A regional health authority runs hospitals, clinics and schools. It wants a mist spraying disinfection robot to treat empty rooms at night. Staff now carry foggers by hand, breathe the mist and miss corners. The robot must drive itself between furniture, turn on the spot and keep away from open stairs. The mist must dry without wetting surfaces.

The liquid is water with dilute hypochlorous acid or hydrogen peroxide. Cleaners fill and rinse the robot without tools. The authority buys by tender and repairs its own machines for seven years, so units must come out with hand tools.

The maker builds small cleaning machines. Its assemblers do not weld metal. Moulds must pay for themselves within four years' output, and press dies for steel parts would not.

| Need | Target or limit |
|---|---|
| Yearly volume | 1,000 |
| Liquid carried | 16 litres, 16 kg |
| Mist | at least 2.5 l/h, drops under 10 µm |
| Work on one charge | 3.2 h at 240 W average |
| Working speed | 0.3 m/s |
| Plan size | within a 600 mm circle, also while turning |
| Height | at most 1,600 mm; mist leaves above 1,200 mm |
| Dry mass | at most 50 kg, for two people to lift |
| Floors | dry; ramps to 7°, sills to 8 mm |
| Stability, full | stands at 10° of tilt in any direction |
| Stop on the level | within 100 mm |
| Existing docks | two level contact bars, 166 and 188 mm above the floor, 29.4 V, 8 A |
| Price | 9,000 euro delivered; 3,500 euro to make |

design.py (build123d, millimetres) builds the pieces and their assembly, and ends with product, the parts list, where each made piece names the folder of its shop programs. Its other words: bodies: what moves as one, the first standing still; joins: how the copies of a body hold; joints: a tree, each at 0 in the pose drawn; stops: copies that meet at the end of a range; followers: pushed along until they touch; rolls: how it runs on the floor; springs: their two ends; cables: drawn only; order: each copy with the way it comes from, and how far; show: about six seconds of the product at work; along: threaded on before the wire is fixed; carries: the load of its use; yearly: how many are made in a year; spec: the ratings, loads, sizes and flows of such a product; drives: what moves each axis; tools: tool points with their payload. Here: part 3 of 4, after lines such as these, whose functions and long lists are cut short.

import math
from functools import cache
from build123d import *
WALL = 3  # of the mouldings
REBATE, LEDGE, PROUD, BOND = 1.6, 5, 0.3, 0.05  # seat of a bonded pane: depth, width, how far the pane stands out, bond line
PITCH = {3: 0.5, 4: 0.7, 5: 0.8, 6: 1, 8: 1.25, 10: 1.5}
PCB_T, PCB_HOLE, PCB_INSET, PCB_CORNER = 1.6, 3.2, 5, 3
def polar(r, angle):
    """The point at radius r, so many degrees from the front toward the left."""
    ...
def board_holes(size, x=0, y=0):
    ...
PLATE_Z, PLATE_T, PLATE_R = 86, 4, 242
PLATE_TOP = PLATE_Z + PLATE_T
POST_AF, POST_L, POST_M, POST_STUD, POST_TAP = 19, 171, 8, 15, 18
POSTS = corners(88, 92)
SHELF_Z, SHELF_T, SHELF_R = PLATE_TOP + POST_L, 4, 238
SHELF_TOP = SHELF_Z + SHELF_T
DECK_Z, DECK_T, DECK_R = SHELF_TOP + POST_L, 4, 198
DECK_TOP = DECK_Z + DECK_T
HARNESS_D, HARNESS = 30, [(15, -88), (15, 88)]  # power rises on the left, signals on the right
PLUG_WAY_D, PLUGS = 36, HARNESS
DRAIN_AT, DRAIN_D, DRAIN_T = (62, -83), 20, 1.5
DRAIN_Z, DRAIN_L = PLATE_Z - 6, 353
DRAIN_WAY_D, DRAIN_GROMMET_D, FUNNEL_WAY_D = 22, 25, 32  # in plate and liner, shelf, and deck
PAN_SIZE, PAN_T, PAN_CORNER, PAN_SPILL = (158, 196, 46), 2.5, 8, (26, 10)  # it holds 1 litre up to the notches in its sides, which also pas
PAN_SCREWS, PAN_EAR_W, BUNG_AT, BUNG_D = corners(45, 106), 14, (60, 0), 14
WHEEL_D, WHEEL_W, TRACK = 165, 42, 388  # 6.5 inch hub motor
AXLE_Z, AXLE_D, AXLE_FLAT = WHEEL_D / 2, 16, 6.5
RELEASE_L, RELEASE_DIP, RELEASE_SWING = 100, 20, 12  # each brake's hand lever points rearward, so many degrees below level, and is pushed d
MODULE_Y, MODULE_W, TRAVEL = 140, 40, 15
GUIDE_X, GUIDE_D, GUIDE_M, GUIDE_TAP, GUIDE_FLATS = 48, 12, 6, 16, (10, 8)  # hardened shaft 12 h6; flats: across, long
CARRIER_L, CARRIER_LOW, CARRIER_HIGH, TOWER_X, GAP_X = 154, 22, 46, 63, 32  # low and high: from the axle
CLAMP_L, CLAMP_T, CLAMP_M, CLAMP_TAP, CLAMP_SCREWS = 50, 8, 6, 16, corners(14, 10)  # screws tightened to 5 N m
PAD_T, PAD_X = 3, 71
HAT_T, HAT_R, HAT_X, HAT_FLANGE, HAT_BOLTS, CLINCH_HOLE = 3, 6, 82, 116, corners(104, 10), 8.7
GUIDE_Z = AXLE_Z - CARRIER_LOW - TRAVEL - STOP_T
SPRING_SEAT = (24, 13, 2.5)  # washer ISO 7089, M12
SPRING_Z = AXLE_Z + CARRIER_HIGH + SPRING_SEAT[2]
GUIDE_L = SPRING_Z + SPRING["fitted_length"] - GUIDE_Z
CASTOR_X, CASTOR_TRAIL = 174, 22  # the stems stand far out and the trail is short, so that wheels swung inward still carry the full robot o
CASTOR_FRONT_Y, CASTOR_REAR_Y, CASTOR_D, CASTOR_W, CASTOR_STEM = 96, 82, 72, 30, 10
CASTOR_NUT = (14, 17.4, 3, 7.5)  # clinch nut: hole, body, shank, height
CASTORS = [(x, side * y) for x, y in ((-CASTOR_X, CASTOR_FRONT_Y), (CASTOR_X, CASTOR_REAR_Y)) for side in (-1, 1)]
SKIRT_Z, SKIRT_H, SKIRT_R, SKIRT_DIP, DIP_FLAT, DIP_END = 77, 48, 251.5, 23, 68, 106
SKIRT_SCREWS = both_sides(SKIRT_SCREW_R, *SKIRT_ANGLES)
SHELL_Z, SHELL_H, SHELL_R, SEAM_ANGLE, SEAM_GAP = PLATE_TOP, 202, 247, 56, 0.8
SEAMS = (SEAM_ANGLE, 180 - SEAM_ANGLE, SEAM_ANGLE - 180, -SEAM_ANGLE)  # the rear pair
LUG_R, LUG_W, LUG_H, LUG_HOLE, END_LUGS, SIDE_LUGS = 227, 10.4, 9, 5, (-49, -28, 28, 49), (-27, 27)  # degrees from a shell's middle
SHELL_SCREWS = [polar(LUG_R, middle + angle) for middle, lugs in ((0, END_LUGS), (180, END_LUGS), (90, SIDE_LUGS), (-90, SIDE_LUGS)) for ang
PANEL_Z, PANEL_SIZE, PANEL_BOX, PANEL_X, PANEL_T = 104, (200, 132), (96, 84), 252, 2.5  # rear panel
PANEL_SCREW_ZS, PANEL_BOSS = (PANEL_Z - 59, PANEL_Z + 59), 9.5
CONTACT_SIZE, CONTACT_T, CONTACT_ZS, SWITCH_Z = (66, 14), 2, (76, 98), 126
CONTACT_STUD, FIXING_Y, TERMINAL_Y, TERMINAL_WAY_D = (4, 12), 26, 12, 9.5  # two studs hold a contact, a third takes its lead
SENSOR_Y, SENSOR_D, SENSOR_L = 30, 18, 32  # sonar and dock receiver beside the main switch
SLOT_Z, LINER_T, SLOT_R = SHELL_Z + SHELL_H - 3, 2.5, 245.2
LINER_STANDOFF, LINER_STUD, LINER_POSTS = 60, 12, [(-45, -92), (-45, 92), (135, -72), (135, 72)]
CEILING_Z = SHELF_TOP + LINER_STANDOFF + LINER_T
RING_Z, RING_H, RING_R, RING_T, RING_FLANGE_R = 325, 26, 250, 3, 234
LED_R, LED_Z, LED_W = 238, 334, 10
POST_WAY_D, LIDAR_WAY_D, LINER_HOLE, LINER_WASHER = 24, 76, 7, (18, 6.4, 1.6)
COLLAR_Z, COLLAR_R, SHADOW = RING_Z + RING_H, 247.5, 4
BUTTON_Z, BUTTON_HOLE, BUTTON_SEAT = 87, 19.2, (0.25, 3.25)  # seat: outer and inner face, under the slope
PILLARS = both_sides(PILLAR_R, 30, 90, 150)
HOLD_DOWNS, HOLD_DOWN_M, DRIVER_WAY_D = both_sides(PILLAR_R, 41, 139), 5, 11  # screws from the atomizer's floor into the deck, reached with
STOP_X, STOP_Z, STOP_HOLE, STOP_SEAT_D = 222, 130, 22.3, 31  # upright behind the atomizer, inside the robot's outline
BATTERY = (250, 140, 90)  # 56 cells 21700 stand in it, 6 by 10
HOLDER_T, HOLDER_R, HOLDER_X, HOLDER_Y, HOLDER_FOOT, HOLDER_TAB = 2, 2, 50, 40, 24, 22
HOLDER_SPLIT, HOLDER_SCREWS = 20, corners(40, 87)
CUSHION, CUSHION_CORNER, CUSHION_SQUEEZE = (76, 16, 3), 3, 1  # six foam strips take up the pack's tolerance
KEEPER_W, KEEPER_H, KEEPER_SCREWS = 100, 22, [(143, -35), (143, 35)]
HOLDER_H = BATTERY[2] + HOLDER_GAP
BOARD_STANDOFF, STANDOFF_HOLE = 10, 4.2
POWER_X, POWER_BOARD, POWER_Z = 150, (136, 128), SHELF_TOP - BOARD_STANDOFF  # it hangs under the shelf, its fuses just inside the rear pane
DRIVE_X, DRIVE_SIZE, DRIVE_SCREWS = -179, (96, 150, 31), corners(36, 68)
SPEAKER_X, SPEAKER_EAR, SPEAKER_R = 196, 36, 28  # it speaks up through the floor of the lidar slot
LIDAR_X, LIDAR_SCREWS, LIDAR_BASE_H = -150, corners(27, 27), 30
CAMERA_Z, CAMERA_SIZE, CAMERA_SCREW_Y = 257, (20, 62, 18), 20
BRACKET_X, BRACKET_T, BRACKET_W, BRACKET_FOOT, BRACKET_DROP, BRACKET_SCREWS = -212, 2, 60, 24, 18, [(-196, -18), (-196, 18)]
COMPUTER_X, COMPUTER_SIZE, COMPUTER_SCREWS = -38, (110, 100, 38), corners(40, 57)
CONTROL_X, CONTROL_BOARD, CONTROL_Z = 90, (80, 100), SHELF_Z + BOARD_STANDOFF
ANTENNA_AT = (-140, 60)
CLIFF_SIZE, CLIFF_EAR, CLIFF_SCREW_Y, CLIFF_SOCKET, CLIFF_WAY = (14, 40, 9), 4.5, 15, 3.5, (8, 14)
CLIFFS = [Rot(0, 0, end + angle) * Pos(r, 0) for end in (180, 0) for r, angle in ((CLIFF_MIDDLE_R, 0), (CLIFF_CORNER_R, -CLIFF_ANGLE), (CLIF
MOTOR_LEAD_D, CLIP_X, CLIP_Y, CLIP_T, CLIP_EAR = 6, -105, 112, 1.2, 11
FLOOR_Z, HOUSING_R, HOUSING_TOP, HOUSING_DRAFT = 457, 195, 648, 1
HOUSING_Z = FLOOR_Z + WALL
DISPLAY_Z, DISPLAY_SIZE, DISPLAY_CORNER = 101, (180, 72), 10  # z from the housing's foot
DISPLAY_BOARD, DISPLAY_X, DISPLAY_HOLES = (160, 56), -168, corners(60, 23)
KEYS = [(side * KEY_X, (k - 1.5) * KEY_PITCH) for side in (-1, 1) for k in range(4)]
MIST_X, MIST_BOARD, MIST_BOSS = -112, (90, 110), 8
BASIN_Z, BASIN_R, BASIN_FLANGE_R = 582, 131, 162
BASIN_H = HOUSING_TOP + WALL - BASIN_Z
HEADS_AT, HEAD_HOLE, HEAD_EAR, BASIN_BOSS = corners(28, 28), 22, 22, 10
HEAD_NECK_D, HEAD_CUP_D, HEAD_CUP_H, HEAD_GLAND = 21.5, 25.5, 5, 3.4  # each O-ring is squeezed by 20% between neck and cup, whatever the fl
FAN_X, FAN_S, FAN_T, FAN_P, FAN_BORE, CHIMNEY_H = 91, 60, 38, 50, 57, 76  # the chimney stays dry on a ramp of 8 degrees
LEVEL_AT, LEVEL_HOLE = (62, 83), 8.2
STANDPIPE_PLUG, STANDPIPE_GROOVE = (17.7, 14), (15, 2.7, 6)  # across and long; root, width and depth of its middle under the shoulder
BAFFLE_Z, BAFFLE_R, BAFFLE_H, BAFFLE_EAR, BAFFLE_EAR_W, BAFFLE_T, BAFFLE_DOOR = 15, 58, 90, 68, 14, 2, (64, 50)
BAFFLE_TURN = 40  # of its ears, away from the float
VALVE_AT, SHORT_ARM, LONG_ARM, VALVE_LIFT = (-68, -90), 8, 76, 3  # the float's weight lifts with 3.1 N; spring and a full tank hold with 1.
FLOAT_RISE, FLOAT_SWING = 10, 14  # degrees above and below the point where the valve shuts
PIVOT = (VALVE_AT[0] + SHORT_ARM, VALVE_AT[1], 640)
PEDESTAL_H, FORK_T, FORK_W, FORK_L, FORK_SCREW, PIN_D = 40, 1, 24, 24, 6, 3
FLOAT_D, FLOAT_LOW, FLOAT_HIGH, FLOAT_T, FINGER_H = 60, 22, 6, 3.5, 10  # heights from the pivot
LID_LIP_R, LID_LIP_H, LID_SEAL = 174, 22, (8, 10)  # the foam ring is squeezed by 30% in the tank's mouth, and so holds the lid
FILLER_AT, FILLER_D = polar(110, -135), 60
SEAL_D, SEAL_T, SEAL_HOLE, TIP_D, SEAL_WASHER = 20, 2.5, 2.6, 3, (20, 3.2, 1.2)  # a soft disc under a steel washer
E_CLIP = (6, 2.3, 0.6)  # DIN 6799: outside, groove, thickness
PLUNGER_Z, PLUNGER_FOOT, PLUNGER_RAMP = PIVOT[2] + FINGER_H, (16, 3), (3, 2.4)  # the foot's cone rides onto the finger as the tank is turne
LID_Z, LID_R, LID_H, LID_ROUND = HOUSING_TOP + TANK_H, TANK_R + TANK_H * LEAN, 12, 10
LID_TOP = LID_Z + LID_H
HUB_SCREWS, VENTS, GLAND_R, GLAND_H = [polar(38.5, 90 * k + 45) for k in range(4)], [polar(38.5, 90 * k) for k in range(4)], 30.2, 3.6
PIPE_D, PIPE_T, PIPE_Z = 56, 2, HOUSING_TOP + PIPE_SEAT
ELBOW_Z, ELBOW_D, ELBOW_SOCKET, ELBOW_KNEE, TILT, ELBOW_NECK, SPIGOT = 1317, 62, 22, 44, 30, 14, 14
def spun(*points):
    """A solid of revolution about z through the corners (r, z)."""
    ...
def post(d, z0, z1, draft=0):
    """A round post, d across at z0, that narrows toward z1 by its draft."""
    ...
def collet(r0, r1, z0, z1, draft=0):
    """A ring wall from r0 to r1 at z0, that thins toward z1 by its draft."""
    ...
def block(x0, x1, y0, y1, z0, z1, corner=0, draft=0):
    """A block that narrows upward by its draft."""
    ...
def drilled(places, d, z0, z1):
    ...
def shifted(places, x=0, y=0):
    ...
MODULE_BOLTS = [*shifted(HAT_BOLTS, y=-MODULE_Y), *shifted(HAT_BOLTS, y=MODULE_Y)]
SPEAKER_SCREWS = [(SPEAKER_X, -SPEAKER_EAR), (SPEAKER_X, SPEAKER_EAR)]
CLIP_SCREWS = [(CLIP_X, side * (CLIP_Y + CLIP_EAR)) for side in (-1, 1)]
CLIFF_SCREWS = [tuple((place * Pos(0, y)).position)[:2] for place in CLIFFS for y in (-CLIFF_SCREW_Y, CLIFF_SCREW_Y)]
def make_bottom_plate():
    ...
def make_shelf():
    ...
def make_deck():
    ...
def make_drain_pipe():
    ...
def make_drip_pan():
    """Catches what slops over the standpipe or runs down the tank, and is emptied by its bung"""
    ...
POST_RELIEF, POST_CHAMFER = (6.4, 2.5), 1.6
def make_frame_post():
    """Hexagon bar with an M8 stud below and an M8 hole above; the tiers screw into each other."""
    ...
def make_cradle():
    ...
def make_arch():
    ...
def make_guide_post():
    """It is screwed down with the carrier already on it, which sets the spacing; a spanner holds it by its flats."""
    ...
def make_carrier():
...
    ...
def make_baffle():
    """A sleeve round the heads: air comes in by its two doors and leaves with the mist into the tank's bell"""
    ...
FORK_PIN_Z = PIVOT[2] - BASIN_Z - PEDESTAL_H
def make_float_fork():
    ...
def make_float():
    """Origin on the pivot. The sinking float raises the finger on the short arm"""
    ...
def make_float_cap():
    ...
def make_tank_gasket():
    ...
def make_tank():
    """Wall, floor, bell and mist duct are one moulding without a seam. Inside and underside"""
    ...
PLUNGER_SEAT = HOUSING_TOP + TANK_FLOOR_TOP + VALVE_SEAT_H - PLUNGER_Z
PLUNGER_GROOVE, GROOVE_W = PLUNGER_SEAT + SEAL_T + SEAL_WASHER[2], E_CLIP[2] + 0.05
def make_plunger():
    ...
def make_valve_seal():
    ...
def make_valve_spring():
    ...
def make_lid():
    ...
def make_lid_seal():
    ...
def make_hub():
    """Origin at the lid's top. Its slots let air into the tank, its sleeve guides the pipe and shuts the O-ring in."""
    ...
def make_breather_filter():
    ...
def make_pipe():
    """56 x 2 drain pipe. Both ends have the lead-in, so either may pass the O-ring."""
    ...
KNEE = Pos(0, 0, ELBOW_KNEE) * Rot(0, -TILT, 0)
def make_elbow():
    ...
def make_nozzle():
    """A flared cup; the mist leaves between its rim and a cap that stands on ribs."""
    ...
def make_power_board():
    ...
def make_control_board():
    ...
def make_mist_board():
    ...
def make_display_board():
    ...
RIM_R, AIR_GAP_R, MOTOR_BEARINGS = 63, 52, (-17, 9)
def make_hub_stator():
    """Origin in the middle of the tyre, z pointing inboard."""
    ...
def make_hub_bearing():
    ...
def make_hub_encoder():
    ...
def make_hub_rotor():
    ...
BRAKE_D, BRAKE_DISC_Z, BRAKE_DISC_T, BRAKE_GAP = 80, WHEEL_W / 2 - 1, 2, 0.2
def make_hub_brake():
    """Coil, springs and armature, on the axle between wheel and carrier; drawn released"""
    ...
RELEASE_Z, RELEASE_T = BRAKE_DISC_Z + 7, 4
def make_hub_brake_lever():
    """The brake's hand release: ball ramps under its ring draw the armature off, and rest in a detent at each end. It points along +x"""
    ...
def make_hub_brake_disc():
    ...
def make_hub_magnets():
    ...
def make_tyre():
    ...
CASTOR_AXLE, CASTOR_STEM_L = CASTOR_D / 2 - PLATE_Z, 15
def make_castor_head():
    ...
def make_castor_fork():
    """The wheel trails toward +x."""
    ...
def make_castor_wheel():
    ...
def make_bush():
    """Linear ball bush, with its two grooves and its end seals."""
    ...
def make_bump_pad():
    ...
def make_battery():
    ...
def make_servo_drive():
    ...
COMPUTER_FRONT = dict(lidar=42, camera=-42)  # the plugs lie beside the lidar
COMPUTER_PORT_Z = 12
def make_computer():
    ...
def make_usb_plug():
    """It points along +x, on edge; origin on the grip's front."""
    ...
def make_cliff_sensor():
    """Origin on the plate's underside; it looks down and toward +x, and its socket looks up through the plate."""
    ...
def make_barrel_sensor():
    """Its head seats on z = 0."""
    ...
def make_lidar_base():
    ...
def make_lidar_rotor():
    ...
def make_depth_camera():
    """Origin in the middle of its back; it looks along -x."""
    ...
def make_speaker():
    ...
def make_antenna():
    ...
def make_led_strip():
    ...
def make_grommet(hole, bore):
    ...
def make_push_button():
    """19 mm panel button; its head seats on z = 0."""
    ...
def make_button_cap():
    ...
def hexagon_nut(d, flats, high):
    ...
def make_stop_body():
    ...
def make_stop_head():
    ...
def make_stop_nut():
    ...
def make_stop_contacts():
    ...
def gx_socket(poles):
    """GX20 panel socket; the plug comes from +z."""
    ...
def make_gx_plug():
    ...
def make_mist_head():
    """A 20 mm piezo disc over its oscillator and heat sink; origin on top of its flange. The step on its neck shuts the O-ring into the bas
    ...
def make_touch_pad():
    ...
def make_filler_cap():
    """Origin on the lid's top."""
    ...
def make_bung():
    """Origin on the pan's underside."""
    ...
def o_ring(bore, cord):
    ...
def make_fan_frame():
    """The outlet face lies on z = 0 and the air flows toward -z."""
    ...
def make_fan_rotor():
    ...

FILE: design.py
def make_level_switch():
    """Reed float switch; origin under its flange."""
    with BuildPart() as switch:
        add(spun((0, -14), (4, -14), (4, 0), (8, 0), (8, 3), (3.5, 3), (3.5, 22), (10, 22, 2), (10, 37, 2), (3.5, 37), (3.5, 42), (6, 42), (6, 44), (0, 44)))
    return switch.part


def make_liner_standoff():
    with BuildPart() as standoff:
        add([hexagon_nut(6, 10, LINER_STANDOFF), post(6, -LINER_STUD, LINER_STANDOFF - 12)])
    return standoff.part


def clinch_nut(d, hole, body, shank, high):
    with BuildPart() as nut:
        add(spun((d / 2, -shank), (hole / 2, -shank), (hole / 2, 0), (body / 2, 0), (body / 2, high), (d / 2, high)))
    return nut.part


def lock_nut(d, flats, hexagon, high):
    with BuildPart() as nut:
        add([hexagon_nut(d, flats, hexagon), collet(d / 2, 0.44 * flats, hexagon, high)])
    return nut.part


PIN_GROOVE = FORK_W + 2 * FORK_T + 0.2


def make_float_pin():
    """Origin under its head."""
    r, neck, past = PIN_D / 2, E_CLIP[1] / 2, PIN_GROOVE + GROOVE_W
    with BuildPart() as pin:
        add(spun((0, -1), (2.5, -1), (2.5, 0), (r, 0), (r, PIN_GROOVE), (neck, PIN_GROOVE), (neck, past), (r, past), (r, past + 0.9), (r - 0.3, past + 1.2), (0, past + 1.2)))
    return pin.part


def make_e_clip():
    with BuildPart() as clip:
        add(washer(*E_CLIP))
        add(block(-E_CLIP[0], 0, -1, 1, 0, E_CLIP[2]), mode=Mode.SUBTRACT)
    return clip.part


CLIP_AXIS, CLIP_GRIP = MOTOR_LEAD_D / 2 + CLIP_T, 2 * CLIP_T


def make_cable_clip():
    """Drawn closed; the cable runs along y."""
    with BuildPart() as clip:
        with BuildSketch(Plane.XZ):
            Rectangle(CLIP_EAR + 5, CLIP_GRIP, align=Align.MIN)
            with Locations((0, CLIP_AXIS)):
                Circle(CLIP_AXIS)
                Circle(MOTOR_LEAD_D / 2, mode=Mode.SUBTRACT)
        extrude(amount=5, both=True)
        add(drilled([(CLIP_EAR, 0)], 4.4, 0, CLIP_GRIP), mode=Mode.SUBTRACT)
    return clip.part


def make_contact_stud():
    """Origin on its flush head."""
    r, long = CONTACT_STUD[0] / 2, CONTACT_STUD[1]
    with BuildPart() as stud:
        add(spun((0, 0), (r, 0), (r, long - 0.45), (r - 0.45, long), (0, long)))
    return stud.part


SPRING_WASHER = (7.6, 4.6, 0.9)  # DIN 127 B, M4


def make_spring_washer():
    """Drawn pressed flat."""
    with BuildPart() as ring:
        add(washer(*SPRING_WASHER))
        with Locations(Location((SPRING_WASHER[0] / 2, 0, SPRING_WASHER[2] / 2), (30, 0, 0))):
            Box(SPRING_WASHER[0] / 2, 0.3, 4, mode=Mode.SUBTRACT)
    return ring.part


RING_TAG_T, RING_TAG_L, RING_TAG_BARREL = 0.8, 18, 4


def make_ring_terminal():
    """The wire leaves along +x."""
    with BuildPart() as terminal:
        with BuildSketch():
            Circle(4.25)
            Rectangle(8, 3.4, align=(Align.MIN, Align.CENTER))
            Circle(2.15, mode=Mode.SUBTRACT)
        extrude(amount=RING_TAG_T)
        with BuildSketch(Plane.YZ.offset(7)), Locations((0, RING_TAG_BARREL / 2)):
            Circle(2.45)
            Circle(1.2, mode=Mode.SUBTRACT)
        extrude(amount=RING_TAG_L - 7)
    return terminal.part


HEADS = {"ISO4762": {6: (10, 6)}, "ISO7380": {4: (7.6, 2.2), 5: (9.5, 2.75), 6: (10.5, 3.3), 8: (14, 4.4)}, "ISO7045": {3: (5.6, 2.4)}, "TAPPING": {2.9: (5.5, 2.4), 3.5: (6.6, 2.9), 4.2: (8, 3.5)}}


@cache
def make_screw(name):
    """A screw by its standard and size; the shank points to -z."""
    standard, size = name.split()
    d, length = map(float, size.lstrip("M").split("x"))
    across, high = HEADS[standard][d]
    tip = [(0.1 * d, -length), (d / 2, 0.8 * d - length)] if standard == "TAPPING" else [(0.39 * d, -length), (d / 2, 0.11 * d - length)]
    crown = {"ISO4762": [(across / 2, high - 0.5), (across / 2 - 0.5, high)], "ISO7380": [(across / 2, 0.15 * high), (0.45 * across, 0.42 * high), (0.21 * across, high)]}.get(standard, [(across / 2, 0.5 * high), (0.3 * across, high)])
    with BuildPart() as screw:
        add(spun((0, -length), *tip, (d / 2, 0), (across / 2, 0), *crown, (0, high)))
        with BuildSketch(Plane.XY.offset(high)):
            if standard in ("ISO4762", "ISO7380"):
                RegularPolygon(0.31 * d, 6, major_radius=False)
            else:
                Rectangle(0.9 * d, 0.2 * d)
                Rectangle(0.2 * d, 0.9 * d)
        extrude(amount=-0.55 * high, mode=Mode.SUBTRACT)
    return screw.part

# Machine screws in steel, the posts' studs and the castors' stems go in with thread locker.
SCREWS = {
    "Skirt screw": "ISO7380 M4x8", "Shell screw": "ISO7380 M4x12", "Clip screw": "ISO7380 M4x8", "Collar screw": "ISO7380 M4x8", "Unit screw": "ISO7380 M4x8", "Shelf screw": "ISO7380 M4x8",
    "Module bolt": "ISO4762 M6x16", "Clamp screw": "ISO4762 M6x20", "Guide screw": "ISO7380 M6x16", "Holder screw": "ISO7380 M4x8", "Liner screw": "ISO7380 M6x12",
    "Deck screw": "ISO7380 M8x16", "Board screw": "ISO7045 M3x6", "Camera screw": "ISO7045 M3x6", "Lidar screw": "ISO7045 M3x8",
    "Panel screw": "ISO7380 M4x8", "Cliff screw": "ISO7045 M3x8", "Pan screw": "ISO7380 M4x8", "Hold-down screw": "ISO7380 M5x25", "Grille screw": "ISO7380 M4x8",
    "Pillar screw": "TAPPING 4.2x19", "Head screw": "TAPPING 3.5x13", "Baffle screw": "TAPPING 3.5x13", "Fan screw": "TAPPING 3.5x45", "Hub screw": "TAPPING 3.5x16",
    "Fork screw": "TAPPING 2.9x9.5", "Mist board screw": "TAPPING 2.9x9.5", "Display screw": "TAPPING 2.9x9.5",
}

# ---------------------------------------------------------------- Places

FLIP = Rot(180, 0, 0)
MODULES = [Rot(0, 0, turn) * Pos(0, -MODULE_Y) for turn in (0, 180)]  # left, right
MOTORS = [module * Location(Plane((0, MODULE_Y - TRACK / 2, AXLE_Z), x_dir=(-1, 0, 0), z_dir=(0, 1, 0))) for module in MODULES]
GUIDES = [module * Pos(x, 0) for module in MODULES for x in (-GUIDE_X, GUIDE_X)]
CASTOR_PLACES = [Pos(x, y, PLATE_Z) * Rot(0, 0, 180 if x < 0 else 0) for x, y in CASTORS]
CUSHIONS = [Pos(0, 0, PLATE_TOP) * Location(face) for face in (
    *[Plane((0, side * HOLDER_Y, HOLDER_H), x_dir=(1, 0, 0), z_dir=(0, 0, -1)) for side in (-1, 1)],
    *[Plane((0, side * HOLDER_LEG, BATTERY[2] / 2), x_dir=(1, 0, 0), z_dir=(0, -side, 0)) for side in (-1, 1)],
    Plane((-HOLDER_END, 0, HOLDER_H - HOLDER_TAB + CUSHION[1] / 2), x_dir=(0, 1, 0), z_dir=(1, 0, 0)),
    Plane((HOLDER_END, 0, KEEPER_H - CUSHION[1] / 2), x_dir=(0, 1, 0), z_dir=(-1, 0, 0)),
)]
SHELLS, REAR_FACE = Pos(0, 0, SHELL_Z), Pos(PANEL_X, 0, SHELL_Z) * Location(Plane.YZ)
GREEN_BUTTON = Pos(0, 0, COLLAR_Z) * Location(BUTTON_PLANE) * Pos(0, 0, -BUTTON_SEAT[0])
MAIN_SWITCH, SONAR, DOCK_RECEIVER = [REAR_FACE * Pos(y, SWITCH_Z) for y in (0, -SENSOR_Y, SENSOR_Y)]
RELEASES = [motor * Rot(0, 0, angle) for motor, angle in zip(MOTORS, (180 + RELEASE_DIP, -RELEASE_DIP))]
POWER = Pos(POWER_X, 0, POWER_Z) * FLIP
USB_PORTS = {name: (COMPUTER_X - COMPUTER_SIZE[0] / 2, y, SHELF_TOP + COMPUTER_PORT_Z) for name, y in COMPUTER_FRONT.items()}
STOP = Pos(STOP_X, 0, COLLAR_Z + STOP_Z)
POWER_PORT, SIGNAL_PORT = [Pos(x, y, HOUSING_Z) * FLIP for x, y in PLUGS]
M4_NUT_H = 3.2
CONTACTS = [REAR_FACE * Pos(0, z) * Rot(0, 0, turn) for z, turn in zip(CONTACT_ZS, (0, 180))]
TERMINALS = [contact * Pos(TERMINAL_Y, 0, -M4_NUT_H) * Rot(0, 180, 0) for contact in CONTACTS]
GRILLE_BOSS = Pos(0, 0, HOUSING_Z) * INTAKE * Pos(0, 0, BOX_BOSS_H)
CLIPS = [Pos(CLIP_X, side * CLIP_Y, SHELF_Z) * Rot(0, 0, 90 * side) * FLIP for side in (-1, 1)]
FLOAT = Pos(PIVOT) * Rot(0, 0, -90)
PIN = Pos(PIVOT) * Rot(0, 0, 90) * Rot(0, -90, 0) * Pos(0, 0, -FORK_W / 2 - FORK_T)
HEAD_Z, MIST_Z = BASIN_Z - BASIN_BOSS, HOUSING_Z + MIST_BOSS
DISPLAY = Location(Plane((DISPLAY_X + PCB_T, 0, HOUSING_Z + DISPLAY_Z), x_dir=(0, -1, 0), z_dir=(-1, 0, 0)))
NOZZLE = Pos(0, 0, ELBOW_Z) * KNEE * Pos(0, 0, ELBOW_NECK)
BUTTON_TRAVEL = 2.5
LEVEL_SEAL = 1.6  # the level switch's O-ring, as squeezed


def copies(piece, places, z=0, turn=Location()):
    """One copy at each place, which is an (x, y) or a location."""
    return [(place if isinstance(place, Location) else Pos(*place)) * Pos(0, 0, z) * turn * piece for place in places]


def screws(name, places, z=0, turn=Location()):
    return copies(make_screw(SCREWS[name]), places, z, turn)


if __name__ == "__main__":
    standoff, button, button_cap, button_nut = washer(STANDOFF_HOLE, 3, BOARD_STANDOFF), make_push_button(), make_button_cap(), hexagon_nut(19, 22, 3)
    bush, contact_nut, port_nut, plug = make_bush(), hexagon_nut(4, 7, M4_NUT_H), hexagon_nut(20, 23, 2), make_gx_plug()
    insert, sensor, sensor_nut, e_clip = collet(2, LUG_HOLE / 2, -8, 0), make_barrel_sensor(), hexagon_nut(SENSOR_D, 24, 4), make_e_clip()
    assembly = Compound(children=[
        Pos(0, 0, PLATE_Z) * make_bottom_plate(),  # Bottom plate-1
        Pos(0, 0, SHELF_Z) * make_shelf(),  # Shelf-1
        Pos(0, 0, DECK_Z) * make_deck(),  # Deck-1
        *copies(make_frame_post(), [(x, y, z) for z in (PLATE_TOP, SHELF_TOP) for x, y in POSTS]),  # Frame post
        *copies(lock_nut(8, 13, 6.8, 9.2), POSTS, PLATE_Z, FLIP),  # Post nut
        *screws("Deck screw", POSTS, DECK_TOP),  # Deck screw
        *copies(make_castor_head(), CASTOR_PLACES),  # Castor head
        *copies(make_castor_fork(), CASTOR_PLACES),  # Castor fork
        *copies(make_castor_wheel(), CASTOR_PLACES, CASTOR_AXLE, Location((CASTOR_TRAIL, 0, 0), (90, 0, 0))),  # Castor wheel
        *copies(clinch_nut(CASTOR_STEM, *CASTOR_NUT), CASTORS, PLATE_TOP),  # Castor nut
        *copies(make_cradle(), MODULES, PLATE_Z, FLIP),  # Cradle
        *copies(make_arch(), MODULES, PLATE_TOP),  # Arch
        *copies(clinch_nut(6, CLINCH_HOLE, 11, 0.9, 4), MODULE_BOLTS, PLATE_Z - HAT_T, FLIP),  # Clinch nut
        *screws("Module bolt", MODULE_BOLTS, PLATE_TOP + HAT_T),  # Module bolt
        *copies(make_guide_post(), GUIDES, GUIDE_Z),  # Guide post
        *screws("Guide screw", GUIDES, GUIDE_Z - HAT_T, FLIP),  # Guide screw
        *screws("Guide screw", GUIDES, GUIDE_Z + GUIDE_L + HAT_T),  # Guide screw
        *copies(make_stop_washer(), GUIDES, GUIDE_Z),  # Stop washer
        *copies(washer(*SPRING_SEAT), GUIDES, AXLE_Z + CARRIER_HIGH),  # Spring seat
        *copies(make_wheel_spring(), GUIDES, SPRING_Z),  # Wheel spring
        *copies(make_bump_pad(), [module * Pos(x, 0) for module in MODULES for x in (-PAD_X, PAD_X)], PLATE_Z),  # Bump pad
        *copies(make_carrier(), MODULES, AXLE_Z),  # Carrier
        *copies(bush, GUIDES, AXLE_Z + CARRIER_HIGH, FLIP),  # Bush
        *copies(bush, GUIDES, AXLE_Z - CARRIER_LOW),  # Bush
        *copies(make_axle_clamp(), MODULES, AXLE_Z + AXLE_FLAT),  # Axle clamp
        *screws("Clamp screw", [module * Pos(x, y) for module in MODULES for x, y in CLAMP_SCREWS], AXLE_Z + AXLE_FLAT + CLAMP_T),  # Clamp screw
        *copies(make_hub_stator(), MOTORS),  # Hub stator
        *copies(make_hub_bearing(), [motor * Pos(0, 0, z) for motor in MOTORS for z in MOTOR_BEARINGS]),  # Hub bearing
        *copies(make_hub_encoder(), MOTORS, 4),  # Hub encoder
        *copies(make_hub_brake(), MOTORS),  # Hub brake
        *copies(make_hub_brake_disc(), MOTORS, BRAKE_DISC_Z),  # Hub brake disc
        *copies(make_hub_brake_lever(), RELEASES),  # Hub brake lever
        *copies(make_hub_rotor(), MOTORS),  # Hub rotor
        *copies(make_hub_magnets(), MOTORS),  # Hub magnets
        *copies(make_tyre(), MOTORS),  # Tyre
        Pos(0, 0, PLATE_TOP) * make_battery(),  # Battery-1
        *copies(make_battery_cushion(), CUSHIONS),  # Battery cushion
        Pos(0, 0, PLATE_TOP) * make_battery_holder(),  # Battery holder-1
        Pos(HOLDER_END, 0, PLATE_TOP) * make_battery_keeper(),  # Battery keeper-1
        *screws("Holder screw", [*HOLDER_SCREWS, *KEEPER_SCREWS], PLATE_TOP + HOLDER_T),  # Holder screw
        *copies(standoff, board_holes(POWER_BOARD, POWER_X), SHELF_TOP, FLIP),  # Board standoff
        *copies(standoff, board_holes(CONTROL_BOARD, CONTROL_X), SHELF_Z),  # Board standoff
        POWER * make_power_board(),  # Power board-1
        Pos(CONTROL_X, 0, CONTROL_Z) * make_control_board(),  # Control board-1
        *screws("Board screw", board_holes(POWER_BOARD, POWER_X), POWER_Z - PCB_T, FLIP),  # Board screw
        *screws("Board screw", board_holes(CONTROL_BOARD, CONTROL_X), CONTROL_Z + PCB_T),  # Board screw
        Pos(DRIVE_X, 0, PLATE_TOP) * make_servo_drive(),  # Servo drive-1
        *screws("Unit screw", shifted(DRIVE_SCREWS, DRIVE_X), PLATE_TOP + 3),  # Unit screw
        Pos(COMPUTER_X, 0, SHELF_TOP) * make_computer(),  # Computer-1
        *copies(make_usb_plug(), USB_PORTS.values()),  # USB plug
        Pos(SPEAKER_X, 0, SHELF_TOP) * make_speaker(),  # Speaker-1
        *screws("Shelf screw", [*shifted(COMPUTER_SCREWS, COMPUTER_X), *SPEAKER_SCREWS], SHELF_TOP + 3),  # Shelf screw
        Pos(LIDAR_X, 0, SHELF_TOP) * make_lidar_base(),  # Lidar base-1
        Pos(LIDAR_X, 0, SHELF_TOP + LIDAR_BASE_H) * make_lidar_rotor(),  # Lidar rotor-1
        *screws("Lidar screw", shifted(LIDAR_SCREWS, LIDAR_X), SHELF_Z, FLIP),  # Lidar screw
        Pos(BRACKET_X, 0, SHELF_TOP) * make_camera_bracket(),  # Camera bracket-1
        Pos(BRACKET_X, 0, CAMERA_Z) * make_depth_camera(),  # Depth camera-1
        *screws("Camera screw", [(BRACKET_X + BRACKET_T, y) for y in (-CAMERA_SCREW_Y, CAMERA_SCREW_Y)], CAMERA_Z, Rot(0, 90, 0)),  # Camera screw
        *screws("Shelf screw", BRACKET_SCREWS, SHELF_TOP + BRACKET_T),  # Shelf screw
        *copies(make_cliff_sensor(), CLIFFS, PLATE_Z),  # Cliff sensor
        *screws("Cliff screw", CLIFF_SCREWS, PLATE_Z - CLIFF_EAR, FLIP),  # Cliff screw
        *copies(make_grommet(HARNESS_D, HARNESS_D - 6), HARNESS, SHELF_Z),  # Grommet
        Pos(*DRAIN_AT, SHELF_Z) * make_grommet(DRAIN_GROMMET_D, DRAIN_D - 1),  # Drain grommet-1
        Pos(*DRAIN_AT, DRAIN_Z) * make_drain_pipe(),  # Drain pipe-1
        Pos(0, 0, PLATE_Z) * make_drip_pan(),  # Drip pan-1
        Pos(*BUNG_AT, PLATE_Z - PAN_SIZE[2]) * make_bung(),  # Bung-1
        *screws("Pan screw", PAN_SCREWS, PLATE_Z - WALL, FLIP),  # Pan screw
        *copies(make_cable_clip(), CLIPS),  # Cable clip
        *screws("Clip screw", CLIP_SCREWS, SHELF_Z - CLIP_GRIP, FLIP),  # Clip screw
        Pos(0, 0, SKIRT_Z) * make_skirt(),  # Skirt-1
        *screws("Skirt screw", SKIRT_SCREWS, PLATE_Z - WALL, FLIP),  # Skirt screw
        SHELLS * make_front_shell(),  # Front shell-1
        SHELLS * make_rear_shell(),  # Rear shell-1
        *copies(make_side_shell(), [SHELLS * Rot(0, 0, turn) for turn in (90, -90)]),  # Side shell
        *copies(insert, SHELL_SCREWS, SHELL_Z, FLIP),  # Shell insert
        *copies(insert, [SHELLS * panel_seat(z, REBATE + 0.1) for z in PANEL_SCREW_ZS]),  # Shell insert
        *screws("Shell screw", SHELL_SCREWS, PLATE_Z, FLIP),  # Shell screw
        *copies(make_side_strip(), [SHELLS * Rot(0, 0, angle) for angle in SEAMS]),  # Side strip
        SHELLS * make_window(),  # Window-1
        SHELLS * make_rear_panel(),  # Rear panel-1
        *screws("Panel screw", [SHELLS * panel_seat(z, -PROUD) for z in PANEL_SCREW_ZS]),  # Panel screw
        *copies(make_charging_contact(), CONTACTS),  # Charging contact
        *copies(make_contact_stud(), [contact * Pos(at) for contact in CONTACTS for at in CONTACT_STUDS], CONTACT_T, FLIP),  # Contact stud
        *copies(lock_nut(4, 7, M4_NUT_H, 5), [REAR_FACE * Pos(at) for at in CONTACT_FIXINGS], -PANEL_T, FLIP),  # Contact lock nut
        *copies(contact_nut, TERMINALS, -M4_NUT_H),  # Contact nut
        *copies(make_ring_terminal(), TERMINALS),  # Ring terminal
        *copies(make_spring_washer(), TERMINALS, RING_TAG_T),  # Terminal washer
        *copies(contact_nut, TERMINALS, RING_TAG_T + SPRING_WASHER[2]),  # Contact nut
        MAIN_SWITCH * button,  # Main switch-1
        MAIN_SWITCH * button_cap,  # Main switch cap-1
        MAIN_SWITCH * Pos(0, 0, -PANEL_T) * FLIP * button_nut,  # Main switch nut-1
        SONAR * sensor,  # Sonar-1
        SONAR * Pos(0, 0, -PANEL_T) * FLIP * sensor_nut,  # Sonar nut-1
        DOCK_RECEIVER * sensor,  # Dock receiver-1
        DOCK_RECEIVER * Pos(0, 0, -PANEL_T) * FLIP * sensor_nut,  # Dock receiver nut-1
        *copies(make_liner_standoff(), LINER_POSTS, SHELF_TOP),  # Liner standoff
        *copies(lock_nut(6, 10, 5.2, 7), LINER_POSTS, SHELF_Z, FLIP),  # Liner nut
        Pos(0, 0, SLOT_Z) * make_slot_floor(),  # Slot floor-1
        Pos(0, 0, CEILING_Z) * make_slot_ceiling(),  # Slot ceiling-1
        *copies(washer(*LINER_WASHER), LINER_POSTS, CEILING_Z + LINER_T),  # Liner washer
        *screws("Liner screw", LINER_POSTS, CEILING_Z + LINER_T + LINER_WASHER[2]),  # Liner screw
        Pos(0, 0, LED_Z) * make_led_strip(),  # LED strip-1
        Pos(*ANTENNA_AT, CEILING_Z + LINER_T) * make_antenna(),  # Antenna-1
        Pos(0, 0, RING_Z) * make_light_ring(),  # Light ring-1
        Pos(0, 0, COLLAR_Z) * make_collar(),  # Collar-1
        *screws("Collar screw", PILLARS, DECK_TOP + WALL),  # Collar screw
        GREEN_BUTTON * button,  # Start button-1
        GREEN_BUTTON * button_cap,  # Start button cap-1
        GREEN_BUTTON * Pos(0, 0, BUTTON_SEAT[0] - BUTTON_SEAT[1]) * FLIP * button_nut,  # Start button nut-1
        STOP * make_stop_body(),  # Stop button-1
        STOP * make_stop_head(),  # Stop button head-1
        STOP * Pos(0, 0, -WALL) * FLIP * make_stop_nut(),  # Stop button nut-1
        STOP * make_stop_contacts(),  # Stop button contacts-1
        Pos(0, 0, FLOOR_Z) * make_atomizer_floor(),  # Atomizer floor-1
        *screws("Hold-down screw", HOLD_DOWNS, HOUSING_Z),  # Hold-down screw
        POWER_PORT * gx_socket(2),  # Power socket-1
        POWER_PORT * Pos(0, 0, WALL) * port_nut,  # Power socket nut-1
        POWER_PORT * plug,  # Power plug-1
        SIGNAL_PORT * gx_socket(4),  # Signal socket-1
        SIGNAL_PORT * Pos(0, 0, WALL) * port_nut,  # Signal socket nut-1
        SIGNAL_PORT * plug,  # Signal plug-1
        Pos(MIST_X, 0, MIST_Z) * make_mist_board(),  # Mist board-1
        *screws("Mist board screw", board_holes(MIST_BOARD, MIST_X), MIST_Z + PCB_T),  # Mist board screw
        Pos(0, 0, HOUSING_Z) * make_housing(),  # Housing-1
        Pos(0, 0, HOUSING_Z) * make_display_lens(),  # Display lens-1
        DISPLAY * make_display_board(),  # Display board-1
        *screws("Display screw", [DISPLAY * Pos(x, y) for x, y in DISPLAY_HOLES], 0, FLIP),  # Display screw
        *copies(make_touch_pad(), [DISPLAY * Pos(x, y) * Rot(0, 0, 180 if x < 0 else 0) for x, y in KEYS], PCB_T),  # Touch pad
        Pos(0, 0, HOUSING_Z) * make_grille(),  # Grille-1
        Pos(0, 0, HOUSING_Z) * make_filter_box(),  # Filter box-1
        Pos(0, 0, HOUSING_Z) * INTAKE * make_intake_filter(),  # Intake filter-1
        GRILLE_BOSS * Pos(0, 0, -0.1) * insert,  # Grille insert-1
        *screws("Grille screw", [GRILLE_BOSS], REBATE + PROUD),  # Grille screw
        Pos(0, 0, BASIN_Z) * make_basin(),  # Basin-1
        *screws("Pillar screw", PILLARS, BASIN_Z + BASIN_H),  # Pillar screw
        *copies(make_mist_head(), head_places(), HEAD_Z),  # Mist head
        *copies(o_ring(HEAD_NECK_D, 2.5), HEADS_AT, BASIN_Z - HEAD_GLAND / 2),  # Head seal
        *screws("Head screw", HEAD_SCREWS, HEAD_Z - 3, FLIP),  # Head screw
        Pos(FAN_X, 0, HEAD_Z) * FLIP * make_fan_frame(),  # Fan frame-1
        Pos(FAN_X, 0, HEAD_Z) * FLIP * make_fan_rotor(),  # Fan rotor-1
        *screws("Fan screw", FAN_SCREWS, HEAD_Z - FAN_T, FLIP),  # Fan screw
        Pos(*LEVEL_AT, BASIN_Z + WALL + LEVEL_SEAL) * make_level_switch(),  # Level switch-1
        Pos(*LEVEL_AT, BASIN_Z + WALL + LEVEL_SEAL / 2) * o_ring(8, 2),  # Level seal-1
        Pos(*LEVEL_AT, BASIN_Z) * FLIP * hexagon_nut(8, 13, 5),  # Level switch nut-1
        Pos(*DRAIN_AT, BASIN_Z + WALL) * make_standpipe(),  # Standpipe-1
        Pos(*DRAIN_AT, BASIN_Z + WALL - STANDPIPE_GROOVE[2]) * o_ring(STANDPIPE_GROOVE[0], 2),  # Standpipe seal-1
        Pos(0, 0, BASIN_Z + BAFFLE_Z) * Rot(0, 0, -BAFFLE_TURN) * make_baffle(),  # Baffle-1
        *screws("Baffle screw", BAFFLE_SCREWS, BASIN_Z + BAFFLE_Z + BAFFLE_T),  # Baffle screw
        FLOAT * Pos(0, 0, -FORK_PIN_Z) * make_float_fork(),  # Float fork-1
        *screws("Fork screw", FORK_SCREWS, BASIN_Z + PEDESTAL_H + FORK_T),  # Fork screw
        FLOAT * make_float(),  # Float-1
        FLOAT * Pos(0, LONG_ARM, -FLOAT_LOW) * make_float_cap(),  # Float cap-1
        PIN * make_float_pin(),  # Float pin-1
        PIN * Pos(0, 0, PIN_GROOVE) * e_clip,  # Float clip-1
        Pos(0, 0, BASIN_Z + BASIN_H) * make_tank_gasket(),  # Tank gasket-1
        Pos(0, 0, HOUSING_TOP) * make_tank(),  # Tank-1
        Pos(*VALVE_AT, PLUNGER_Z) * make_plunger(),  # Plunger-1
        Pos(*VALVE_AT, PLUNGER_Z + PLUNGER_FOOT[1]) * make_valve_spring(),  # Valve spring-1
        Pos(*VALVE_AT, PLUNGER_Z + PLUNGER_SEAT) * make_valve_seal(),  # Valve seal-1
        Pos(*VALVE_AT, PLUNGER_Z + PLUNGER_SEAT + SEAL_T) * washer(*SEAL_WASHER),  # Valve washer-1
        Pos(*VALVE_AT, PLUNGER_Z + PLUNGER_GROOVE) * e_clip,  # Valve clip-1
        Pos(0, 0, LID_Z) * make_lid(),  # Lid-1
        Pos(0, 0, LID_TOP - WALL - LID_LIP_H) * make_lid_seal(),  # Lid seal-1
        Pos(*FILLER_AT, LID_TOP) * make_filler_cap(),  # Filler cap-1
        Pos(0, 0, LID_TOP) * make_hub(),  # Hub-1
        Pos(0, 0, LID_TOP) * make_breather_filter(),  # Breather filter-1
        Pos(0, 0, LID_TOP + GLAND_H / 2) * o_ring(55.4, 2.65),  # Pipe seal-1
        *screws("Hub screw", HUB_SCREWS, LID_TOP - WALL, FLIP),  # Hub screw
        Pos(0, 0, PIPE_Z) * make_pipe(),  # Pipe-1
        Pos(0, 0, ELBOW_Z) * make_elbow(),  # Elbow-1

        NOZZLE * make_nozzle(),  # Nozzle-1
    ])


# ---------------------------------------------------------------- The product

WHITE, BLACK, NATURAL = "white plastic", "black plastic", "#e9e9e2 plastic"


def named(piece, *numbers):
    return [f"{piece}-{n}" for n in numbers]


def run(piece, last, first=1):
    return named(piece, *range(first, last + 1))


def made(folder, material, finish, **more):
    return {"folder": folder, "material": material, "finish": finish, **more}


def unit(name, finish, grams, material="pa6", **more):
    return {"bought": name, "material": material, "finish": finish, "grams": grams, **more}


def thread(male, d, start, end, pitch=None):
    return {"male": male, "d": d, "pitch": pitch or PITCH[d], "from": list(start), "to": list(end)}


def axial(male, d, z0, z1, pitch=None):
    return thread(male, d, (0, 0, z0), (0, 0, z1), pitch)


HUB_MOTOR = "brushless hub servo motor 6.5 inch, 24 V 160 W, 8 N m, 1400-line encoder, with spring-applied brake 4 N m, 24 V 6 W, latching hand release and release switch"
CASTOR = "swivel castor 72 x 30 polyurethane, M10 stem, 50 kg"
LIDAR, FAN = "2D lidar 25 m with brushless scan motor, 10 Hz, 5 V 2 W", "fan 60 x 38 with brushless motor, 24 V 7 W, 75 m3/h, 190 Pa, wide input, potted"
SWITCH, START = "latching metal push switch M19, 24 V 5 A", "momentary push switch M19, black, with green 12 V lamp"
STOP_BUTTON = "mushroom emergency stop switch M22, latching, 2 NC, 10 A"
LEVEL = "reed float level switch M8, polypropylene, 24 V 0.5 A"
SONAR_UNIT, RECEIVER_UNIT = "ultrasonic distance sensor M18, 3 m, 12 V 0.3 W, RS-485", "infrared dock receiver M18, 12 V 0.3 W, RS-485"
STEEL, CLAMP_STEEL, STAINLESS, PAINT = "mild steel S235", "structural steel S355", "stainless steel 316", "black paint"
WETTED_SCREWS = ("Pillar screw", "Baffle screw", "Fork screw", "Hub screw", "Pan screw", "Hold-down screw", "Grille screw")


def connector(kind, poles):
    """The two connectors differ in their poles, so that they can't be swapped."""
    name, plated = f"keyed GX20 panel socket, {poles} poles, 10 A", "zinc alloy, nickel plated"
    return {
        f"{kind} socket": unit(name, "nickel", 19, plated, threads=[axial(True, 20, 0, 13, 1)]),
        f"{kind} socket nut": unit(name, "nickel", 2.4, "brass, nickel plated", threads=[axial(False, 20, 0, 2, 1)]),
        f"{kind} plug": unit(f"keyed GX20 cable plug, {poles} poles, 10 A", "nickel", 41, plated, threads=[axial(False, 20, 5.5, 13, 1)]),
    }


def barrel(piece, name):
    return {piece: unit(name, BLACK, 14, threads=[axial(True, SENSOR_D, 0, -SENSOR_L, 1)]), f"{piece} nut": unit(name, BLACK, 1.2, threads=[axial(False, SENSOR_D, 0, 4, 1)])}


pieces = {
    "Bottom plate": made("bottom_plate", STEEL, PAINT), "Shelf": made("shelf", STEEL, PAINT), "Deck": made("deck", STEEL, PAINT),
    "Frame post": made("frame_post", "aluminium 6061-T6", "aluminium", threads=[axial(True, POST_M, -POST_RELIEF[1], -POST_STUD), axial(False, POST_M, POST_L, POST_L - POST_TAP)]),
    "Cradle": made("cradle", STEEL, PAINT), "Arch": made("arch", STEEL, PAINT), "Axle clamp": made("axle_clamp", CLAMP_STEEL, "zinc steel"),
    "Guide post": made("guide_post", "hardened shaft steel", "ground steel"), "Carrier": made("carrier", "aluminium 6061-T6", "black anodised aluminium"),
    "Stop washer": made("stop_washer", "rubber NBR", "black rubber"), "Wheel spring": made("wheel_spring", "spring steel", "blackened steel"),
    "Battery holder": made("battery_holder", STEEL, PAINT), "Battery keeper": made("battery_keeper", STEEL, PAINT),
    "Battery cushion": made("battery_cushion", "foam", "black foam"), "Camera bracket": made("camera_bracket", STEEL, PAINT),
    "Skirt": made("skirt", "ABS", "#6c7378 plastic"), "Front shell": made("front_shell", "ABS", WHITE), "Side shell": made("side_shell", "ABS", WHITE), "Rear shell": made("rear_shell", "ABS", WHITE),
    "Side strip": made("side_strip", "ABS", WHITE), "Window": made("window", "acrylic", BLACK), "Rear panel": made("rear_panel", "ABS V0", BLACK),
    "Charging contact": made("charging_contact", "brass C260", "nickel"),
    "Slot floor": made("slot_floor", "ABS", BLACK), "Slot ceiling": made("slot_ceiling", "ABS", BLACK), "Light ring": made("light_ring", "PC", "#b8f5f8 plastic"), "Collar": made("collar", "ABS", WHITE),
    "Atomizer floor": made("atomizer_floor", "ABS", WHITE), "Housing": made("housing", "ABS", WHITE), "Display lens": made("display_lens", "PC", BLACK), "Grille": made("grille", "ABS", WHITE),
    "Basin": made("basin", "PP", NATURAL), "Baffle": made("baffle", "PP", NATURAL), "Float": made("float", "PP", NATURAL), "Float cap": made("float_cap", "PP", NATURAL),
    "Float fork": made("float_fork", STAINLESS, "stainless steel"), "Tank gasket": made("tank_gasket", "foam", "black foam"),
    "Tank": made("tank", "PP", WHITE), "Drip pan": made("drip_pan", "PP", BLACK), "Filter box": made("filter_box", "ABS", WHITE), "Intake filter": made("intake_filter", "foam", "black foam"),
    "Plunger": made("plunger", STAINLESS, "stainless steel"), "Valve spring": made("valve_spring", "stainless steel 304", "stainless steel"), "Valve seal": made("valve_seal", "silicone", "red rubber"),
    "Standpipe": made("standpipe", "PVC", "grey plastic"), "Drain pipe": made("drain_pipe", "PVC", "grey plastic"), "Lid seal": made("lid_seal", "foam", "black foam"),
    "Lid": made("lid", "ABS", WHITE), "Hub": made("hub", "ABS", WHITE), "Breather filter": made("breather_filter", "foam", "black foam"),
    "Pipe": made("pipe", "PVC", WHITE), "Elbow": made("elbow", "PVC", WHITE), "Nozzle": made("nozzle", "PVC", WHITE),
    **{name: made(name.lower().replace(" ", "_"), "FR4", "green") for name in ("Power board", "Control board", "Mist board", "Display board")},
    **{name: {"bought": size} for name, size in SCREWS.items()},
    **{name: {"bought": SCREWS[name], "material": STAINLESS} for name in WETTED_SCREWS},
    "Post nut": {"bought": "ISO7040 M8"}, "Liner nut": {"bought": "ISO7040 M6"}, "Clinch nut": {"bought": "CLINCH M6"}, "Shell insert": {"bought": "INSERT M4x8"}, "Grille insert": {"bought": "INSERT M4x8"},
    "Contact stud": {"bought": "STUD M4x12", "material": "phosphor bronze"}, "Contact nut": {"bought": "ISO4032 M4", "material": "brass"}, "Contact lock nut": {"bought": "ISO10511 M4"},
    "Terminal washer": unit("spring lock washer M4, DIN 127 B, 4.1 x 7.6 x 0.9", "zinc steel", 0.19, "zinc steel"), "Bung": unit("push-in rubber bung with pull tab for a 14 mm hole", "black rubber", 2, "rubber EPDM"),
    "Castor nut": unit("self-clinching nut M10 for a 14 mm hole", "zinc steel", 11, "zinc steel", threads=[axial(False, CASTOR_STEM, CASTOR_NUT[3], -CASTOR_NUT[2])]),
    "Board standoff": {"bought": "STANDOFF M3x10"}, "Bump pad": {"bought": "FOOT 10x3"}, "Spring seat": {"bought": "ISO7089 M12"},
    "Valve washer": unit("penny washer 3.2 x 20 x 1.2, A4", "stainless steel", 2.9, STAINLESS), "Valve clip": {"bought": "DIN6799 2.3", "material": STAINLESS},
    "Standpipe seal": {"bought": "ORING 15x2", "material": "rubber FKM"}, "Filler cap": unit("push-in rubber cap with grip for a 60 mm filler neck", "white rubber", 20, "rubber EPDM"),
    "Float pin": unit("headed pin 3 x 28 with a groove for an E-clip, A4", "stainless steel", 1.7, STAINLESS), "Float clip": {"bought": "DIN6799 2.3", "material": STAINLESS},
    "Cable clip": unit("nylon P-clip 6 mm, 10 wide, M4, black", BLACK, 0.65, flexible=True), "Ring terminal": unit("crimped cable lug for an M4 stud, 2.5 mm2, 22 long", "tin", 0.8, "copper, tinned"),
    "Head seal": {"bought": "ORING 21.5x2.5", "material": "rubber FKM"}, "Level seal": {"bought": "ORING 8x2", "material": "rubber FKM"}, "Pipe seal": {"bought": "ORING 55.4x2.65", "material": "rubber EPDM"},
    "Hub stator": unit(HUB_MOTOR, "steel", 1350, "steel and copper"), "Hub bearing": unit(HUB_MOTOR, "steel", 39, "bearing steel"), "Hub encoder": unit(HUB_MOTOR, "green", 15, "FR4"),
    "Hub brake": unit(HUB_MOTOR, "blackened steel", 370, "steel and copper"), "Hub brake disc": unit(HUB_MOTOR, "blackened steel", 35, "steel with friction lining"), "Hub brake lever": unit(HUB_MOTOR, "blackened steel", 55, "steel"),
    "Hub rotor": unit(HUB_MOTOR, "#26282a paint", 950, "aluminium"), "Hub magnets": unit(HUB_MOTOR, "nickel", 260, "neodymium"), "Tyre": unit(HUB_MOTOR, "black rubber", 450, "polyurethane"),
    "Castor head": unit(CASTOR, "blackened steel", 75, "zinc steel", threads=[axial(True, CASTOR_STEM, 0, CASTOR_STEM_L)]), "Castor fork": unit(CASTOR, BLACK, 110), "Castor wheel": unit(CASTOR, BLACK, 115, "polyurethane"),
    "Bush": unit("linear ball bush 12 x 21 x 30, standard, 410 N", "ground steel", 32, "bearing steel"),
    "Battery": unit("lithium-ion battery pack 25.9 V 40 Ah, 40 A, of 56 cells 21700 of 5 Ah, with protection board, thermistor and a switch input for its discharge side", "#2456a6 plastic", 5800),
    "Servo drive": unit("two-channel servo drive 24 V, 2 x 15 A, 2 x 30 A peak, two brake outputs, RS-485", "black anodised aluminium", 450, "aluminium"),
    "Computer": unit("fanless navigation computer 12 V 15 W with Wi-Fi and inertial unit", "aluminium", 550, "aluminium"),
    "Lidar base": unit(LIDAR, BLACK, 130, threads=[thread(False, 3, (x, y, 0), (x, y, 8)) for x, y in LIDAR_SCREWS]), "Lidar rotor": unit(LIDAR, BLACK, 60),
    "Depth camera": unit("USB depth camera 5 V 2 W", BLACK, 45, threads=[thread(False, 3, (0, y, 0), (-6, y, 0)) for y in (-CAMERA_SCREW_Y, CAMERA_SCREW_Y)]),
    "USB plug": unit("USB-A plug, moulded on a 3 mm cable, 2 A", BLACK, 7, "pvc, with a copper cable"),
    "Cliff sensor": unit("infrared floor distance sensor 40 x 14 with slanted beam, 12 V 0.3 W, RS-485", BLACK, 5), **barrel("Sonar", SONAR_UNIT), **barrel("Dock receiver", RECEIVER_UNIT),
    "Touch pad": unit("self-adhesive conductive foam block, 8 mm square", "grey foam", 0.1, "foam"),
    "Speaker": unit("boxed loudspeaker 56 mm, 4 ohm, 3 W", BLACK, 60), "Antenna": unit("self-adhesive Wi-Fi antenna 2.4 and 5 GHz", BLACK, 3),
    "LED strip": unit("self-adhesive LED strip 10 mm, 1.5 m, cyan, 12 V 7 W", WHITE, 45, "silicone"),
    "Grommet": unit("push-in rubber grommet for a 30 mm hole, 30 x 24, 4 mm panel", "black rubber", 4, "rubber"),
    "Drain grommet": unit("push-in rubber grommet for a 25 mm hole, 25 x 19, 4 mm panel", "black rubber", 3, "rubber"),
    "Liner washer": unit("large washer ISO 7093, 6.4 x 18 x 1.6", "zinc steel", 2.8, "zinc steel"),
    "Liner standoff": unit("brass spacer M6 x 60 with 12 mm stud", "brass", 43, "brass", threads=[axial(True, 6, 0, -LINER_STUD), axial(False, 6, LINER_STANDOFF, LINER_STANDOFF - 12)]),
    "Main switch": unit(SWITCH, "stainless steel", 21.6, "stainless steel 304", threads=[axial(True, 19, 0, -16, 1)]), "Main switch cap": unit(SWITCH, "stainless steel", 3.6, "stainless steel 304"),
    "Main switch nut": unit(SWITCH, "nickel", 4.2, "nickel brass", threads=[axial(False, 19, 0, 3, 1)]),
    "Start button": unit(START, "black anodised aluminium", 14, "aluminium", threads=[axial(True, 19, 0, -16, 1)]), "Start button cap": unit(START, "#1f9a35 plastic", 1, "PC"),
    "Start button nut": unit(START, "nickel", 4.2, "nickel brass", threads=[axial(False, 19, 0, 3, 1)]),
    "Stop button": unit(STOP_BUTTON, BLACK, 14, threads=[axial(True, 22, -13, -0.5, 1.5)]), "Stop button head": unit(STOP_BUTTON, "red plastic", 14),
    "Stop button nut": unit(STOP_BUTTON, "grey plastic", 4, threads=[axial(False, 22, 0, 6, 1.5)]), "Stop button contacts": unit(STOP_BUTTON, "grey plastic", 28),
    **connector("Power", 2), **connector("Signal", 4),
    "Mist head": unit("ultrasonic mist head 1.7 MHz with oscillator, thermal cut-out and heat sink, 24 V 40 W, 0.7 l/h, wide input", "aluminium", 85, "aluminium, glass-faced ceramic"),
    "Fan frame": unit(FAN, BLACK, 70, "pbt, glass-filled"), "Fan rotor": unit(FAN, "dark grey plastic", 50, "pbt, glass-filled"),
    "Level switch": unit(LEVEL, NATURAL, 9, "PP", threads=[axial(True, 8, 0, -14)]), "Level switch nut": unit(LEVEL, NATURAL, 1, "PP", threads=[axial(False, 8, 0, 5)]),
}

SIDES = (("left", 1, -1), ("right", 2, 1))
CORNERS = ("front left", "front right", "rear left", "rear right")
UP, DOWN, FRONT, REAR, LEFT, RIGHT = (0, 0, 1), (0, 0, -1), (-1, 0, 0), (1, 0, 0), (0, -1, 0), (0, 1, 0)


def pair(piece, n):
    return named(piece, 2 * n - 1, 2 * n)


def four(piece, n):
    return run(piece, 4 * n, 4 * n - 3)


def stator(n):
    return [f"Hub stator-{n}", f"Hub encoder-{n}", f"Hub brake-{n}", *pair("Hub bearing", n)]


def rotor(n):
    return [f"Hub rotor-{n}", f"Hub magnets-{n}", f"Hub brake disc-{n}", f"Tyre-{n}"]


bodies = {
    "frame": ["Bottom plate-1"],
    **{f"{side} carrier": [f"Carrier-{n}", f"Axle clamp-{n}", *four("Clamp screw", n), *pair("Bush", n), *pair("Bush", n + 2), *pair("Spring seat", n), *stator(n)] for side, n, _ in SIDES},
    **{f"{side} wheel": rotor(n) for side, n, _ in SIDES},
    **{f"{side} brake lever": [f"Hub brake lever-{n}"] for side, n, _ in SIDES},
    **{f"{corner} fork": [f"Castor fork-{n}"] for n, corner in enumerate(CORNERS, 1)},
    **{f"{corner} castor": [f"Castor wheel-{n}"] for n, corner in enumerate(CORNERS, 1)},
    "lidar": ["Lidar rotor-1"], "fan": ["Fan rotor-1"], "stop button": ["Stop button head-1"], "start button": ["Start button cap-1"], "main switch": ["Main switch cap-1"],
    "float": ["Float-1", "Float cap-1"], "plunger": ["Plunger-1", "Valve seal-1", "Valve washer-1", "Valve clip-1"], "nozzle": ["Pipe-1", "Elbow-1", "Nozzle-1"],
}


def joint(name, kind, on, moves, at, axis, **more):
    return {"name": name, "type": kind, "on": on, "moves": moves, "at": list(at), "axis": list(axis), **more}


def way(place, z=1):
    return tuple((place * Pos(0, 0, z)).position - place.position)


joints = [
    *[joint(f"{side} suspension", "slide", "frame", f"{side} carrier", (0, y * MODULE_Y, AXLE_Z), UP, range=[-TRAVEL, TRAVEL]) for side, _, y in SIDES],
    *[joint(f"{side} wheel", "hinge", f"{side} carrier", f"{side} wheel", (0, y * TRACK / 2, AXLE_Z), LEFT) for side, _, y in SIDES],
    *[joint(f"{side} brake release", "hinge", f"{side} carrier", f"{side} brake lever", (0, y * (TRACK / 2 - RELEASE_Z), AXLE_Z), RIGHT, range=[0, RELEASE_SWING],
            holds_by=[f"Hub brake-{n}", f"Hub brake lever-{n}"]) for side, n, y in SIDES],
    *[joint(f"{corner} swivel", "hinge", "frame", f"{corner} fork", (x, y, PLATE_Z), UP) for corner, (x, y) in zip(CORNERS, CASTORS)],
    *[joint(f"{corner} castor", "hinge", f"{corner} fork", f"{corner} castor", (x + math.copysign(CASTOR_TRAIL, x), y, CASTOR_D / 2), LEFT) for corner, (x, y) in zip(CORNERS, CASTORS)],
    joint("lidar", "hinge", "frame", "lidar", (LIDAR_X, 0, SHELF_TOP + LIDAR_BASE_H), UP),
    joint("fan", "hinge", "frame", "fan", (FAN_X, 0, HEAD_Z), UP),
    joint("stop button", "slide", "frame", "stop button", STOP.position, DOWN, range=[0, 5]),  # it latches, and is twisted to let go
    joint("start button", "slide", "frame", "start button", GREEN_BUTTON.position, way(GREEN_BUTTON, -1), range=[0, BUTTON_TRAVEL]),
    joint("main switch", "slide", "frame", "main switch", MAIN_SWITCH.position, FRONT, range=[0, BUTTON_TRAVEL]),
    joint("float", "hinge", "frame", "float", PIVOT, RIGHT, range=[-FLOAT_RISE, FLOAT_SWING], holds_by="load"),
    joint("valve", "slide", "frame", "plunger", (*VALVE_AT, PLUNGER_Z), UP, range=[0, VALVE_LIFT]),
    joint("nozzle", "hinge", "frame", "nozzle", (0, 0, ELBOW_Z), UP, lifts_off=True, holds_by=["Pipe seal-1", "Pipe-1"]),
]

SHELL_INSERTS = {"Front shell-1": four("Shell insert", 1), "Rear shell-1": four("Shell insert", 2), "Side shell-1": pair("Shell insert", 5), "Side shell-2": pair("Shell insert", 6)}
PANEL_INSERTS = pair("Shell insert", 7)
joins = [
    *[[f"Clinch nut-{n}", f"Cradle-{(n + 3) // 4}", "press"] for n in range(1, 9)],
    *[[f"Bush-{n}", f"Carrier-{(n - 1) // 2 % 2 + 1}", "glue"] for n in range(1, 9)],  # with retaining compound, a post through each pair while it sets
    *[[f"Stop washer-{n}", f"Guide post-{n}", "press"] for n in range(1, 5)],
    *[[f"Hub stator-{n}", f"Axle clamp-{n}", "clamp"] for n in (1, 2)],
    *[[name, "Bottom plate-1", "glue"] for name in run("Bump pad", 4)],
    *[[name, "Shelf-1", "press"] for name in run("Board standoff", 8)],
    *[[name, "Computer-1", "press"] for name in run("USB plug", 2)],
    *[[name, "Display board-1", "glue"] for name in run("Touch pad", len(KEYS))],
    *[[name, "Bottom plate-1", "press"] for name in run("Castor nut", 4)],  # clinched: the plate's steel flows into the nut's knurl and groove
    *[[name, shell, "press"] for shell, inserts in SHELL_INSERTS.items() for name in inserts],  # melted in hot
    *[[name, "Rear shell-1", "press"] for name in PANEL_INSERTS], ["Grille insert-1", "Filter box-1", "press"],
    *[[f"Contact stud-{n}", f"Charging contact-{(n + 2) // 3}", "press"] for n in range(1, 7)],
    *[[name, f"Side shell-{n}", "glue"] for n in (1, 2) for name in pair("Side strip", n)],
    *[[name, "Battery holder-1", "glue"] for name in run("Battery cushion", 5)], ["Battery cushion-6", "Battery keeper-1", "glue"],
    ["Window-1", "Front shell-1", "glue"], ["LED strip-1", "Slot ceiling-1", "glue"], ["Antenna-1", "Slot ceiling-1", "glue"],
    ["Display lens-1", "Housing-1", "glue"], ["Filter box-1", "Housing-1", "glue"], ["Intake filter-1", "Filter box-1", "press"], ["Bung-1", "Drip pan-1", "press"],
    ["Drain pipe-1", "Drain grommet-1", "press"], ["Filler cap-1", "Lid-1", "press"], ["Lid seal-1", "Lid-1", "glue"], ["Standpipe-1", "Basin-1", "rests"],
    ["Tank-1", "Basin-1", "rests"], ["Tank-1", "Housing-1", "rests"],  # its weight stands on these; the bayonet's hooks keep it from lifting or tipping
    ["Lid-1", "Tank-1", "rests"],
    ["Float cap-1", "Float-1", "weld"], ["Float clip-1", "Float pin-1", "snap"], ["Valve clip-1", "Plunger-1", "snap"],
    ["Valve seal-1", "Plunger-1", "press"],
    ["Elbow-1", "Pipe-1", "glue"], ["Nozzle-1", "Elbow-1", "glue"],
]


def put(names, side=None, travel=60):
    step = {"put": [names] if isinstance(names, str) else list(names)}
    return {**step, "from": list(side), "travel": travel} if side else step


def group(name, *steps):
    return {"group": name, "steps": list(steps)}


def wheel_module(side, n):
    return [
        group(f"{side} carrier", put(f"Carrier-{n}"), put(pair("Bush", n), UP, 40), put(pair("Bush", n + 2), DOWN, 40), put(pair("Guide post", n), UP, 100), put(pair("Stop washer", n), DOWN, 30),
              put([*stator(n), *rotor(n), f"Hub brake lever-{n}"], UP, 200), put(f"Axle clamp-{n}", UP, 120), put(four("Clamp screw", n), UP, 120)),
        group(f"{side} module", put(f"Cradle-{n}"), put(four("Clinch nut", n), DOWN), put(f"@{side} carrier", UP, 100), put(pair("Guide screw", n), DOWN, 30)),
        put(f"@{side} module", DOWN, 200), put(pair("Spring seat", n), UP, 80), put(pair("Wheel spring", n), UP, 80), put(f"Arch-{n}", UP, 120), put(four("Module bolt", n), UP, 120), put(pair("Guide screw", n + 2), UP, 30),
    ]


def side_cover(side, n):
    strips = [put(name, (*polar(-1, angle), 0)) for name, angle in zip(pair("Side strip", n), SEAMS[2 * n - 2:])]
    return group(f"{side} cover", put(f"Side shell-{n}"), put(SHELL_INSERTS[f"Side shell-{n}"], DOWN, 20), *strips)


order = [
    put("Bottom plate-1"), put(run("Castor nut", 4), UP, 20), put(run("Bump pad", 4), DOWN, 20), put(run("Cliff sensor", len(CLIFFS)), DOWN, 20), put(run("Cliff screw", len(CLIFF_SCREWS)), DOWN, 20),
    group("holder", put("Battery holder-1"), put(run("Battery cushion", 5), DOWN, 110)),
    put("@holder", UP, 120), put(run("Holder screw", 4), UP, 120), put("Servo drive-1", UP, 120), put(run("Unit screw", 4), UP, 120),
